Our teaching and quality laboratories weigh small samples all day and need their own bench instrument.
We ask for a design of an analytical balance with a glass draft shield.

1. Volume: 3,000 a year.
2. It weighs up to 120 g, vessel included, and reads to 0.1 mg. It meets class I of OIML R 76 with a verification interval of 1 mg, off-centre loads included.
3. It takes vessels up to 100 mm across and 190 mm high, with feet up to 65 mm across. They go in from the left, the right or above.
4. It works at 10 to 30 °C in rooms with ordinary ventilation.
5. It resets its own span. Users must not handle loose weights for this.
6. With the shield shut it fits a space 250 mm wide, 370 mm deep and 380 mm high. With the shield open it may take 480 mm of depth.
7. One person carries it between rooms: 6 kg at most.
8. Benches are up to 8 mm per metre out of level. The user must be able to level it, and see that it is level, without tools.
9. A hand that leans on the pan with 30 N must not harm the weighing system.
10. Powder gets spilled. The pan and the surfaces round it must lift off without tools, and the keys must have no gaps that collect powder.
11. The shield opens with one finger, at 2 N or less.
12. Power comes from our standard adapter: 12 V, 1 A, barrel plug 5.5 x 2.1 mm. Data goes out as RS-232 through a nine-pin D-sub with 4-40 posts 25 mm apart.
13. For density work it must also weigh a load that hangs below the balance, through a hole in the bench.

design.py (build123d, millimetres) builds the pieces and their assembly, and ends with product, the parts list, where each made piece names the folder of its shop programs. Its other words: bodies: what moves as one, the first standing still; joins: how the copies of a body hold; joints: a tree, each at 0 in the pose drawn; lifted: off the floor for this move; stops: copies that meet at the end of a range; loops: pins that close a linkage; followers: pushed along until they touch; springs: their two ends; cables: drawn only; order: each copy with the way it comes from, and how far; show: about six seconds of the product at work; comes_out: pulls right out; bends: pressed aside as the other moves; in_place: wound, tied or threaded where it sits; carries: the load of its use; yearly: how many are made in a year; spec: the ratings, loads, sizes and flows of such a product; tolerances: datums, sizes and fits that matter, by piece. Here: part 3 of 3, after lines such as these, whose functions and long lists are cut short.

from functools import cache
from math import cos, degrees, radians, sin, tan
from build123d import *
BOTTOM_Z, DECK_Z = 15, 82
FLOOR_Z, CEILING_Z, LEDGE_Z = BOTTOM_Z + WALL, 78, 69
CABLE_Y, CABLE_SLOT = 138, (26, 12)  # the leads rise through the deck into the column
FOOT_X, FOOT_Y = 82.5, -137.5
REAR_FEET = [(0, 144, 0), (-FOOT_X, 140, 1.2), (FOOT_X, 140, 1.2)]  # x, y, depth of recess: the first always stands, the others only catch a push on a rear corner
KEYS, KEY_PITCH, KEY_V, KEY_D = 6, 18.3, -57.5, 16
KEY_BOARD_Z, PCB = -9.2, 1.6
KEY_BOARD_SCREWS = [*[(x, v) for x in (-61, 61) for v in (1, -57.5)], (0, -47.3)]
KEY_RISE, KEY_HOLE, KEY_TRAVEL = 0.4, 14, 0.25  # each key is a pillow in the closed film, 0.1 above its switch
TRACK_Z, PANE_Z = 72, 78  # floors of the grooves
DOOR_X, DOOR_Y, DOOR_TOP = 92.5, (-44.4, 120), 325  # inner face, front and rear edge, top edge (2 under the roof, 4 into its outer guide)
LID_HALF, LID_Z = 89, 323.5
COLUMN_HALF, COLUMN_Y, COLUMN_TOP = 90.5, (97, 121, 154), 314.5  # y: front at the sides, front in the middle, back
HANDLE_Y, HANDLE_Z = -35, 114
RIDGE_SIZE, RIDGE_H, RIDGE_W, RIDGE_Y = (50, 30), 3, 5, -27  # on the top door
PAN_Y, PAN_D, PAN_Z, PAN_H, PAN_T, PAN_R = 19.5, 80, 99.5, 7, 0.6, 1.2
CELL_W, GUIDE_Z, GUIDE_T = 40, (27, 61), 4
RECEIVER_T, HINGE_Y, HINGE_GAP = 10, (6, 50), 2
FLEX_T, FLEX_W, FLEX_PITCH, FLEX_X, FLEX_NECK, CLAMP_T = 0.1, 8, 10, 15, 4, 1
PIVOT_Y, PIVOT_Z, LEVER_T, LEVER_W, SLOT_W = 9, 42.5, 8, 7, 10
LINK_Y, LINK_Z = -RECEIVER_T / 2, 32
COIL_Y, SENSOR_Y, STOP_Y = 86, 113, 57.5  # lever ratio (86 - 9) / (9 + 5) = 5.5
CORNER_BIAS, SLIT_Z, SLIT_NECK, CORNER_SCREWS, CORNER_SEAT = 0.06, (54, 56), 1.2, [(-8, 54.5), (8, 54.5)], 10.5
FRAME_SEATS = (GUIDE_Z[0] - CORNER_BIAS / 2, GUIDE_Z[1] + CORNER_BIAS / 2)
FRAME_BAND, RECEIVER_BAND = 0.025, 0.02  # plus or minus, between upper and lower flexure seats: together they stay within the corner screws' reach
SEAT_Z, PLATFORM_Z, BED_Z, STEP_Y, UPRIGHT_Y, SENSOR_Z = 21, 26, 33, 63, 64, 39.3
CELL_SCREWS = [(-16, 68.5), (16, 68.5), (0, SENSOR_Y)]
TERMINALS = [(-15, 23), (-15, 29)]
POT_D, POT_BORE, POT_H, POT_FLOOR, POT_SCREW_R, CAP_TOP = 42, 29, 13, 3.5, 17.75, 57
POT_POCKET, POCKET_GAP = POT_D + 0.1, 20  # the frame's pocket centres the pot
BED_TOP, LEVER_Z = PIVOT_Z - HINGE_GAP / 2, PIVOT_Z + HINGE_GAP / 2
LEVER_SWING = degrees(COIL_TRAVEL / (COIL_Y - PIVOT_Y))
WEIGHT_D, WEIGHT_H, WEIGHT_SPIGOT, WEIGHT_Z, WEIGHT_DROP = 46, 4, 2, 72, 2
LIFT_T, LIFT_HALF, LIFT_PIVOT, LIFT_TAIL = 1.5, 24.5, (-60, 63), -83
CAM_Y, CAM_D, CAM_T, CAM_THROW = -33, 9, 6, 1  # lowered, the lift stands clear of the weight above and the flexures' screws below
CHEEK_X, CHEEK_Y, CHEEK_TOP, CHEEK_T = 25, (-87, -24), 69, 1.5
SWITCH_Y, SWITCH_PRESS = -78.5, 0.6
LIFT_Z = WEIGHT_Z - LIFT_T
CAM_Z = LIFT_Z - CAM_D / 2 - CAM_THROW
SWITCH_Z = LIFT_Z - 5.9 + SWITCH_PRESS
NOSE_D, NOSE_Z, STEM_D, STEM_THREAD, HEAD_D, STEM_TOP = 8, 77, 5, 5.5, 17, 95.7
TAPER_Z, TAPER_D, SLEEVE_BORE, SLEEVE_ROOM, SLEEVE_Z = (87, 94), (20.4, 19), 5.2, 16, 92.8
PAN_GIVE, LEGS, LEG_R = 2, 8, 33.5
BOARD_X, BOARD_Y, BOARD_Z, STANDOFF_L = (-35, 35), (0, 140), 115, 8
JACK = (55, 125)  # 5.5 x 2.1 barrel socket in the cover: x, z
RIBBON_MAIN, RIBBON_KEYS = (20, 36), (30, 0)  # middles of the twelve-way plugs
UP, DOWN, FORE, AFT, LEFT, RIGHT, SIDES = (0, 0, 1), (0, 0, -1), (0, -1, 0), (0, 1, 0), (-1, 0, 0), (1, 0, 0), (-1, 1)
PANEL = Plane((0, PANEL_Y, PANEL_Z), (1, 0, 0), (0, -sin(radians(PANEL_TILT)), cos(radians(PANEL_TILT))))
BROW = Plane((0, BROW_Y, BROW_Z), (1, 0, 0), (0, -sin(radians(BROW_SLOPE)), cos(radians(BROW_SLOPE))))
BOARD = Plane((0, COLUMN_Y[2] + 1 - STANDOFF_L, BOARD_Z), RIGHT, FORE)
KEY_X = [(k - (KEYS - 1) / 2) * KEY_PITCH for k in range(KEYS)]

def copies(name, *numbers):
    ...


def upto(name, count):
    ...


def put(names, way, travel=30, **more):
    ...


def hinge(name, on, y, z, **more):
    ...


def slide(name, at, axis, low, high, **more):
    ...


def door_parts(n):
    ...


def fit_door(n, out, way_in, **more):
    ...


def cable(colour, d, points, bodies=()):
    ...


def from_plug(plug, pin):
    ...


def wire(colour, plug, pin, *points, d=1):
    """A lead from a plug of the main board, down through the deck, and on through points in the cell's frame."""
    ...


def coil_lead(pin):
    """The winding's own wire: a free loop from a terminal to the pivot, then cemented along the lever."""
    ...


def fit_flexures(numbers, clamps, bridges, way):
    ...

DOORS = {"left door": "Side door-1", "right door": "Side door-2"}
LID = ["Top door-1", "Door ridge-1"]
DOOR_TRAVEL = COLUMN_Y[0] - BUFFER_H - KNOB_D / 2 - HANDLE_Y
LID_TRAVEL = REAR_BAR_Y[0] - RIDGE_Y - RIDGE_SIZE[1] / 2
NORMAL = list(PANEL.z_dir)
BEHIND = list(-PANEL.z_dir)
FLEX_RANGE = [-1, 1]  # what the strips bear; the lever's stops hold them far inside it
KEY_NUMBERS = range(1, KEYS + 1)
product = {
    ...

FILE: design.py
    "bodies": {
        "frame": ["Base-1"],
        **{door: door_parts(n) for n, door in enumerate(DOORS, 1)},
        "top door": LID,
        **{foot: [f"Levelling wheel-{n}", f"Foot stud-{n}"] for n, foot in enumerate(("left foot", "right foot"), 1)},
        **{f"key {n}": [f"Key switch button-{n}"] for n in KEY_NUMBERS},
        "lower guide": ["Guide-1", *copies("Flexure", 1, 2, 3, 4), *copies("Clamp plate", 1, 3), *copies("Flexure screw", 1, 3, 6, 8)],
        "upper guide": ["Guide-2", *copies("Flexure", 5, 6, 7, 8), *copies("Clamp plate", 4, 5), *copies("Flexure screw", 10, 12, 13, 15)],
        "receiver": ["Load receiver-1", "Pan post-1", "Overload spring-1", "Pan stem-1", "Hook-1", "Link screw-1", "Clamp plate-2", "Bridge plate-2", *copies("Flexure screw", 2, 4, 9, 11)],
        "pan": ["Pan sleeve-1", "Pan carrier-1", "Pan-1"],
        "lever": ["Lever-1", "Coil former-1", "Coil winding-1", "Coil screw-1", "Counterweight-1", "Counterweight screw-1", "Link plate-1", "Link screw-2",
                  *copies("Flexure", 9, 10), "Bridge plate-4", *copies("Flexure screw", 18, 20)],
        "link": ["Coupling link-1"],
        "cam": ["Gear motor shaft-1", "Cam-1", "Cam screw-1"],
        "lift": ["Lift-1"],
        "weight": ["Calibration weight-1"],
        "plunger": ["Park switch plunger-1"],
    },

    "joins": [
        *[[f"Levelling wheel-{n}", f"Foot stud-{n}", "overmould"] for n in (1, 2)],
        *[[f"Knob-{n}", f"Knob screw-{n}", "overmould"] for n in (1, 2)],
        *[[f"Handle insert-{n}", f"Handle-{n}", "press"] for n in (1, 2)],
        *[[f"Frame insert-{n}", "Top frame-1", "press"] for n in (1, 2)],
        *[[name, "Upper case-1", "glue"] for name in ("Keypad film-1", "Rating plate-1", "Seal label-1", "Window-1", "Bubble level-1", *upto("Glide tape", 2))],
        *[[name, "Column-1", "glue"] for name in upto("Door buffer", 2)],
        ["Door ridge-1", "Top door-1", "glue"],
        *[[name, "Rear cover-1", "press"] for name in upto("Standoff", 4)], *[[name, "Cell frame-1", "press"] for name in upto("Coil terminal", 2)],
        *[[name, "Display board-1", "solder"] for name in ("Display-1", *upto("Key switch", KEYS))],  # the display is also stuck on with tape
        ["Serial plug-1", "Main board-1", "solder"],
        ["Column cap-1", "Top frame-1", "glue"], *[["Front pane-1", post, "glue"] for post in upto("Corner post", 2)],
        ["Hole plug-1", "Base-1", "snap"],
        ["Magnet-1", "Magnet pot-1", "glue"], ["Pole piece-1", "Magnet-1", "glue"],
        ["Coil winding-1", "Coil former-1", "linked"],  # wound on and varnished
        ["Floor plate-1", "Upper case-1", "rests"], ["Draft ring-1", "Floor plate-1", "rests"], ["Pan carrier-1", "Pan sleeve-1", "rests"], ["Pan-1", "Pan carrier-1", "rests"],
    ],
    # The stop screws, corner screws and park switch are set once at the works and have no joints
    # Nuts lock the stops and the switch; a corner screw is held by its spring and a drop of varnish
    "joints": [
        slide("left door", (-DOOR_X, HANDLE_Y, TRACK_Z), AFT, 0, DOOR_TRAVEL),
        slide("right door", (DOOR_X, HANDLE_Y, TRACK_Z), AFT, 0, DOOR_TRAVEL),
        slide("top door", (0, RIDGE_Y, LID_Z), AFT, 0, LID_TRAVEL),
        *[{"name": foot, "type": "screw", "on": "frame", "moves": foot, "at": [s * FOOT_X, FOOT_Y, BOTTOM_Z], "axis": [0, 0, 1], "pitch": 1.25, "range": [-15.5 * 360, 2.4 * 360], "lifted": True, "comes_out": True}
          for s, foot in ((-1, "left foot"), (1, "right foot"))],
        *[slide(f"key {n}", PANEL.from_local_coords((x, KEY_V, 0)), BEHIND, 0, KEY_TRAVEL) for n, x in zip(KEY_NUMBERS, KEY_X)],
        # The coil holds the lever at null against the load; without power it lies on a stop.
        hinge("lever", "frame", PIVOT_Y, PIVOT_Z, range=[-LEVER_SWING, LEVER_SWING], flexes="Flexure-9", holds_by="load"),
        hinge("link", "lever", LINK_Y, PIVOT_Z, range=FLEX_RANGE, flexes="Coupling link-1"),
        hinge("upper guide", "frame", HINGE_Y[1], GUIDE_Z[1], range=FLEX_RANGE, flexes="Flexure-7"),
        hinge("receiver", "upper guide", HINGE_Y[0], GUIDE_Z[1], range=FLEX_RANGE, flexes="Flexure-5"),
        hinge("lower guide", "frame", HINGE_Y[1], GUIDE_Z[0], range=FLEX_RANGE, flexes="Flexure-3"),
        slide("pan", (0, PAN_Y, TAPER_Z[0]), UP, -PAN_GIVE, 0, on="receiver"),  # it also rocks about 3 degrees any way
        hinge("cam", "frame", CAM_Y, CAM_Z, holds_by=["Gear motor-1", "Gear motor shaft-1"]),  # parks at dead centre; spur gears, no brake
        hinge("lift", "frame", *LIFT_PIVOT, range=[-4.5, 0.1]),
        slide("weight", (0, PAN_Y, WEIGHT_Z), UP, -WEIGHT_DROP, 0),  # it only lies on the lift or the post, centred by cones
        slide("plunger", (2.9 - CHEEK_X, PAN_Y + SWITCH_Y - 1.5, LIFT_Z), UP, -0.1, SWITCH_PRESS),
    ],
    "loops": [
        {"between": ["lower guide", "receiver"], "at": [0, PAN_Y + HINGE_Y[0], GUIDE_Z[0]], "axis": [1, 0, 0]},
        {"between": ["link", "receiver"], "at": [0, PAN_Y + LINK_Y, LINK_Z + 4.5], "axis": [1, 0, 0]},
    ],
    "followers": [
        {"joint": "lift", "between": ["Lift-1", "Cam-1"], "toward": -1},
        {"joint": "weight", "between": ["Calibration weight-1", "Lift-1"], "toward": -1},
        {"joint": "plunger", "between": ["Park switch plunger-1", "Lift-1"], "toward": 1},
    ],
    "stops": [
        {"joint": "lever", "at": LEVER_SWING, "between": ["Lever-1", "Upper stop screw-1"]},
        {"joint": "lever", "at": -LEVER_SWING, "between": ["Lever-1", "Lower stop screw-1"]},
        *[{"joint": door, "at": 0, "between": [f"Side door-{n}", f"Corner post-{n}"]} for n, door in enumerate(("left door", "right door"), 1)],
        *[{"joint": door, "at": DOOR_TRAVEL, "between": [f"Knob-{n}", f"Door buffer-{n}"]} for n, door in enumerate(("left door", "right door"), 1)],
        {"joint": "pan", "at": 0, "between": ["Pan sleeve-1", "Pan stem-1"]},
        {"joint": "pan", "at": -PAN_GIVE, "between": ["Pan carrier-1", "Draft ring-1"]},
        {"joint": "top door", "at": 0, "between": ["Top door-1", "Top frame-1"]},
        {"joint": "top door", "at": LID_TRAVEL, "between": ["Door ridge-1", "Top frame-1"]},
    ],

    "springs": [
        {"copy": "Overload spring-1", "from": ["receiver", [0, PAN_Y, NOSE_Z]], "to": ["pan", [0, PAN_Y, SLEEVE_Z]]},
        *[{"copy": f"Corner spring-{n}", "from": ["frame", [x, PAN_Y + y, FRAME_SEATS[1]]], "to": ["frame", [x, PAN_Y + y, FRAME_SEATS[1] + CORNER_SEAT]]} for n, (x, y) in enumerate(CORNER_SCREWS, 1)],
    ],
    "bends": [["Weight retainer-1", "Calibration weight-1"]],
    "cables": [
        *[cable(colour, 1, [*from_plug("supply", pin), (JACK[0] - 2 * s, 132, JACK[1]), (JACK[0] - 2 * s, COLUMN_Y[2] - 12, JACK[1])]) for pin, (s, colour) in enumerate(((-1, "red"), (1, "black")))],
        *[wire(colour, "coil", pin, (-3, 109 + 1.3 * pin, 67), (-7, 110 + pin, 60), (-21, 110 + pin, 51 + 2 * pin), (-23.5, 96, 46 + 2 * pin), (-23.5, 70, 46 + 2 * pin), (-23, 40, 46 + 2 * pin),
               (*TERMINALS[pin], BED_TOP + 5)) for pin, colour in enumerate(("red", "black"))],
        *[coil_lead(pin) for pin in (0, 1)],
        wire("grey", "sensor", 1.5, (0, 112, 67), (3.5, 115, 60), (5, 118.4, 52), (4.5, 118, 46), (4, SENSOR_Y + 3.1, SENSOR_Z + 5), d=2),
        *[wire("yellow", "thermistor", pin, (4, 108 + 1.3 * pin, 67), (8, 108 + pin, 62), (POT_SCREW_R - 2 + 2 * pin, 104, 60), (POT_SCREW_R - 1 + 2 * pin, COIL_Y + 11, CAP_TOP + 1.5)) for pin in (0, 1)],
        wire("green", "thermistor", 2, (2, 106, 67), (-2, 104, 62), (-14, 102, 60), (-POT_SCREW_R, COIL_Y + 10.5, CAP_TOP + 0.3)),  # earths the cell, and through its bare pads the housing
        # Motor and switch leads share one plug, and lie on the hood's left foot, outside it
        *[wire(colour, "lift", pin, (-24, 116 + pin, 72), (-36 - 1.2 * pin, 108, 56), (-36 - 1.2 * pin, 92, 34), (-36 - 1.2 * pin, 70, 27), (-36 - 1.2 * pin, 30, 27), (-46, -10 - 2 * pin, 38),
               (-60 - 2 * pin, CAM_Y + 5 * s, CAM_Z - 3), (-CHEEK_X - CHEEK_T - 26.5, CAM_Y + 4 * s, CAM_Z)) for pin, (s, colour) in enumerate(((1, "red"), (-1, "black")))],
        *[wire("blue", "lift", 3 + pin, (-22, 113 + pin, 71), (-30 - 1.2 * pin, 106, 62), (-30 - 1.2 * pin, 92, 36), (-30 - 1.2 * pin, 70, 27), (-30 - 1.2 * pin, 30, 27), (-30 - 1.2 * pin, -14, 27 + 2 * pin), (-25, -21, 27 + 2 * pin),
               (-16, -28, 26 + 2 * pin), (-15 + 2 * pin, -62, 25), (2.9 - CHEEK_X, SWITCH_Y - 5.08 * pin, SWITCH_Z - 12), (2.9 - CHEEK_X, SWITCH_Y - 5.08 * pin, SWITCH_Z - 4.5)) for pin in (0, 1)],
        cable("grey", 3, [*[BOARD.from_local_coords((*RIBBON_MAIN, PCB + rise)) for rise in (0, 14)], (12, 129, BOARD_Z), (8, CABLE_Y, DECK_Z + 12), (8, CABLE_Y, CEILING_Z - 2), (22, CABLE_Y - 3, 72),
                          (58, 110, 73), (62, 20, 72), (58, -40, 62), (40, -70, 42), *[PANEL.from_local_coords((*RIBBON_KEYS, KEY_BOARD_Z - PCB - drop)) for drop in (16, 0)]]),
    ],
    "order": [
        {"put": ["Base-1"]},
        *[step for n in (1, 2) for step in ({"group": f"foot {n}", "steps": [{"put": [f"Foot stud-{n}"]}, put(f"Levelling wheel-{n}", DOWN)]}, put(f"@foot {n}", DOWN))],
        put(upto("Rear foot", len(REAR_FEET)), DOWN), put(upto("Foot screw", len(REAR_FEET)), DOWN), put("Hole plug-1", DOWN),
        {"group": "cell", "steps": [
            {"put": ["Cell frame-1"]}, put("Lower stop screw-1", DOWN), put("Stop nut-2", DOWN), put(upto("Coil terminal", 2), UP),
            {"group": "magnet", "steps": [{"put": ["Magnet pot-1"]}, put("Magnet-1", UP), put("Pole piece-1", UP)]}, put("@magnet", UP, 50), put(upto("Pot screw", 2), UP, 45),
            put("Position sensor-1", UP), put(upto("Sensor screw", 2), UP),
            {"group": "beam", "steps": [{"put": ["Coil former-1"]}, {"put": ["Coil winding-1"], "in_place": "wound"}, put("Lever-1", UP), put("Coil screw-1", DOWN),
                                        put("Counterweight-1", DOWN), put("Counterweight screw-1", UP)]},
            # Three shims centre the coil in the fixed, open pot while the pivots are tightened; the cover then goes on over two guide studs
            put("@beam", UP, 40), *fit_flexures((9, 10), [6], [4], FORE),
            put("Pot cover-1", UP), put(["Temperature sensor-1", "Earth tag-1"], UP), put([*upto("Pot cover screw", 2), "Upper stop screw-1"], UP, 45), put("Stop nut-1", UP),
            put("Load receiver-1", FORE),
            put("Guide-1", DOWN), *fit_flexures((1, 2, 3, 4), [1, 2, 3], [1], DOWN),
            put("Guide-2", UP), *fit_flexures((5, 6, 7, 8), [4, 5], [2, 3], UP), put(upto("Corner spring", 2), UP), put(upto("Corner screw", 2), UP),
            put("Coupling link-1", FORE), put(["Hook-1", "Link plate-1"], FORE), put(upto("Link screw", 2), FORE), put("Pan post-1", UP)]},
        put("@cell", UP, 60), put(upto("Cell screw", len(CELL_SCREWS)), DOWN),
        put("Cell hood-1", UP, 60), put(upto("Hood screw", 4), UP, 55),
        {"group": "lift", "steps": [
            {"put": ["Lift bracket-1"]}, put(["Gear motor-1", "Gear motor shaft-1"], LEFT, 15), put(upto("Motor screw", 2), RIGHT, 10), put("Cam-1", RIGHT, 10), put("Cam screw-1", UP),
            put(["Park switch-1", "Park switch plunger-1"], RIGHT, 10), put(upto("Switch screw", 2), RIGHT, 12), put(upto("Switch washer", 2), LEFT), put(upto("Switch nut", 2), LEFT),
            put("Lift-1", UP), put("Lift pin-1", LEFT, 62), put(upto("Pin clip", 2), UP, 10)]},
        put("@lift", UP, 85), put(upto("Bracket screw", 2), UP, 60), put("Calibration weight-1", UP, 40),
        {"group": "top", "steps": [
            {"put": ["Upper case-1"]}, put("Bubble level-1", DOWN), put("Window-1", NORMAL), put("Keypad film-1", NORMAL), put("Rating plate-1", BROW.z_dir),
            {"group": "display", "steps": [{"put": ["Display board-1"]}, put("Display-1", NORMAL), put([*upto("Key switch", KEYS), *upto("Key switch button", KEYS)], NORMAL)]},
            put("@display", BEHIND, 50), put(upto("Display screw", len(KEY_BOARD_SCREWS)), BEHIND),
            put("Weight retainer-1", DOWN), put(upto("Retainer screw", 2), DOWN), put("Seal label-1", UP), put("Floor plate-1", UP), put(upto("Glide tape", 2), UP),
            put("Column-1", UP), put(upto("Column screw", 2), UP, 15), put(upto("Door buffer", 2), FORE, 170),
            put(upto("Corner post", 2), UP), put("Front pane-1", UP, 260),
            {"group": "top frame", "steps": [{"put": ["Top frame-1"]}, put(upto("Frame insert", 2), DOWN), put("Column cap-1", DOWN)]},
            put("@top frame", UP), put(upto("Cap screw", 2), DOWN, 15), put(upto("Tie rod", 2), DOWN, 280), put(upto("Tie nut", 2), DOWN)]},
        put("@top", UP, 80), put(upto("Case screw", 5), DOWN, 70),
        {"group": "back", "steps": [
            {"put": ["Rear cover-1"]}, put([*upto("Standoff", 4), "Power socket-1"], AFT), put("Socket nut-1", FORE),
            {"group": "board", "steps": [{"put": ["Main board-1"]}, put("Serial plug-1", AFT)]}, put("@board", FORE), put(upto("Board screw", 4), FORE)]},
        put("@back", AFT, 45), put(upto("Cover screw", 4), AFT),
        *[put(name, UP, path=[[0, 0, 30], [180, 0, 0]]) for name in ("Overload spring-1", "Pan sleeve-1", "Pan stem-1", "Draft ring-1", "Pan carrier-1", "Pan-1")],
        put("Top door-1", AFT, 230), put("Door ridge-1", UP, 15),
        *[step for n, s in enumerate(SIDES, 1) for step in fit_door(n, Vector(s, 0, 0), [[-30 * s, 0, 0], [0, 0, 270]], aside={c: [0, 130, 0] for c in LID})],
    ],
    "show": [
        {"move": {"key 1": KEY_TRAVEL}, "seconds": 0.3}, {"light": True, "move": {"key 1": 0}, "seconds": 0.3},
        {"move": {"cam": 360}, "seconds": 1.2, "steady": True},
        {"move": {"right door": DOOR_TRAVEL, "top door": LID_TRAVEL, "left door": DOOR_TRAVEL}, "seconds": 1.8},
        {"move": {"lever": LEVER_SWING}, "seconds": 0.4}, {"move": {"lever": 0}, "seconds": 0.4},
        {"move": {"right door": 0, "top door": 0, "left door": 0}, "seconds": 1.6},
    ],
    "tolerances": {
        "Cell frame": {"datums": [[FLEX_X, STOP_Y, FRAME_SEATS[0]], [0, COIL_Y + POT_POCKET / 2, BED_Z - 1], [CELL_W / 2, STOP_Y, BED_Z]],
                       "features": [{"at": [s * FLEX_X, STOP_Y, FRAME_SEATS[1]], "place": FRAME_BAND} for s in SIDES]},
        "Load receiver": {"datums": [[FLEX_X, -2, GUIDE_Z[1]], [FLEX_X, LINK_Y, LINK_Z], [CELL_W / 2, 0, LINK_Z]], "features": [{"at": [FLEX_X, -2, GUIDE_Z[0]], "place": RECEIVER_BAND}]},
    },
    "carries": [{"on": ["Pan-1"], "newtons": 1.2}],
    "spec": {"volts": 12, "watts": 3, "size": [220, 330, 330]},  # 12 V from a plug-in adapter
}
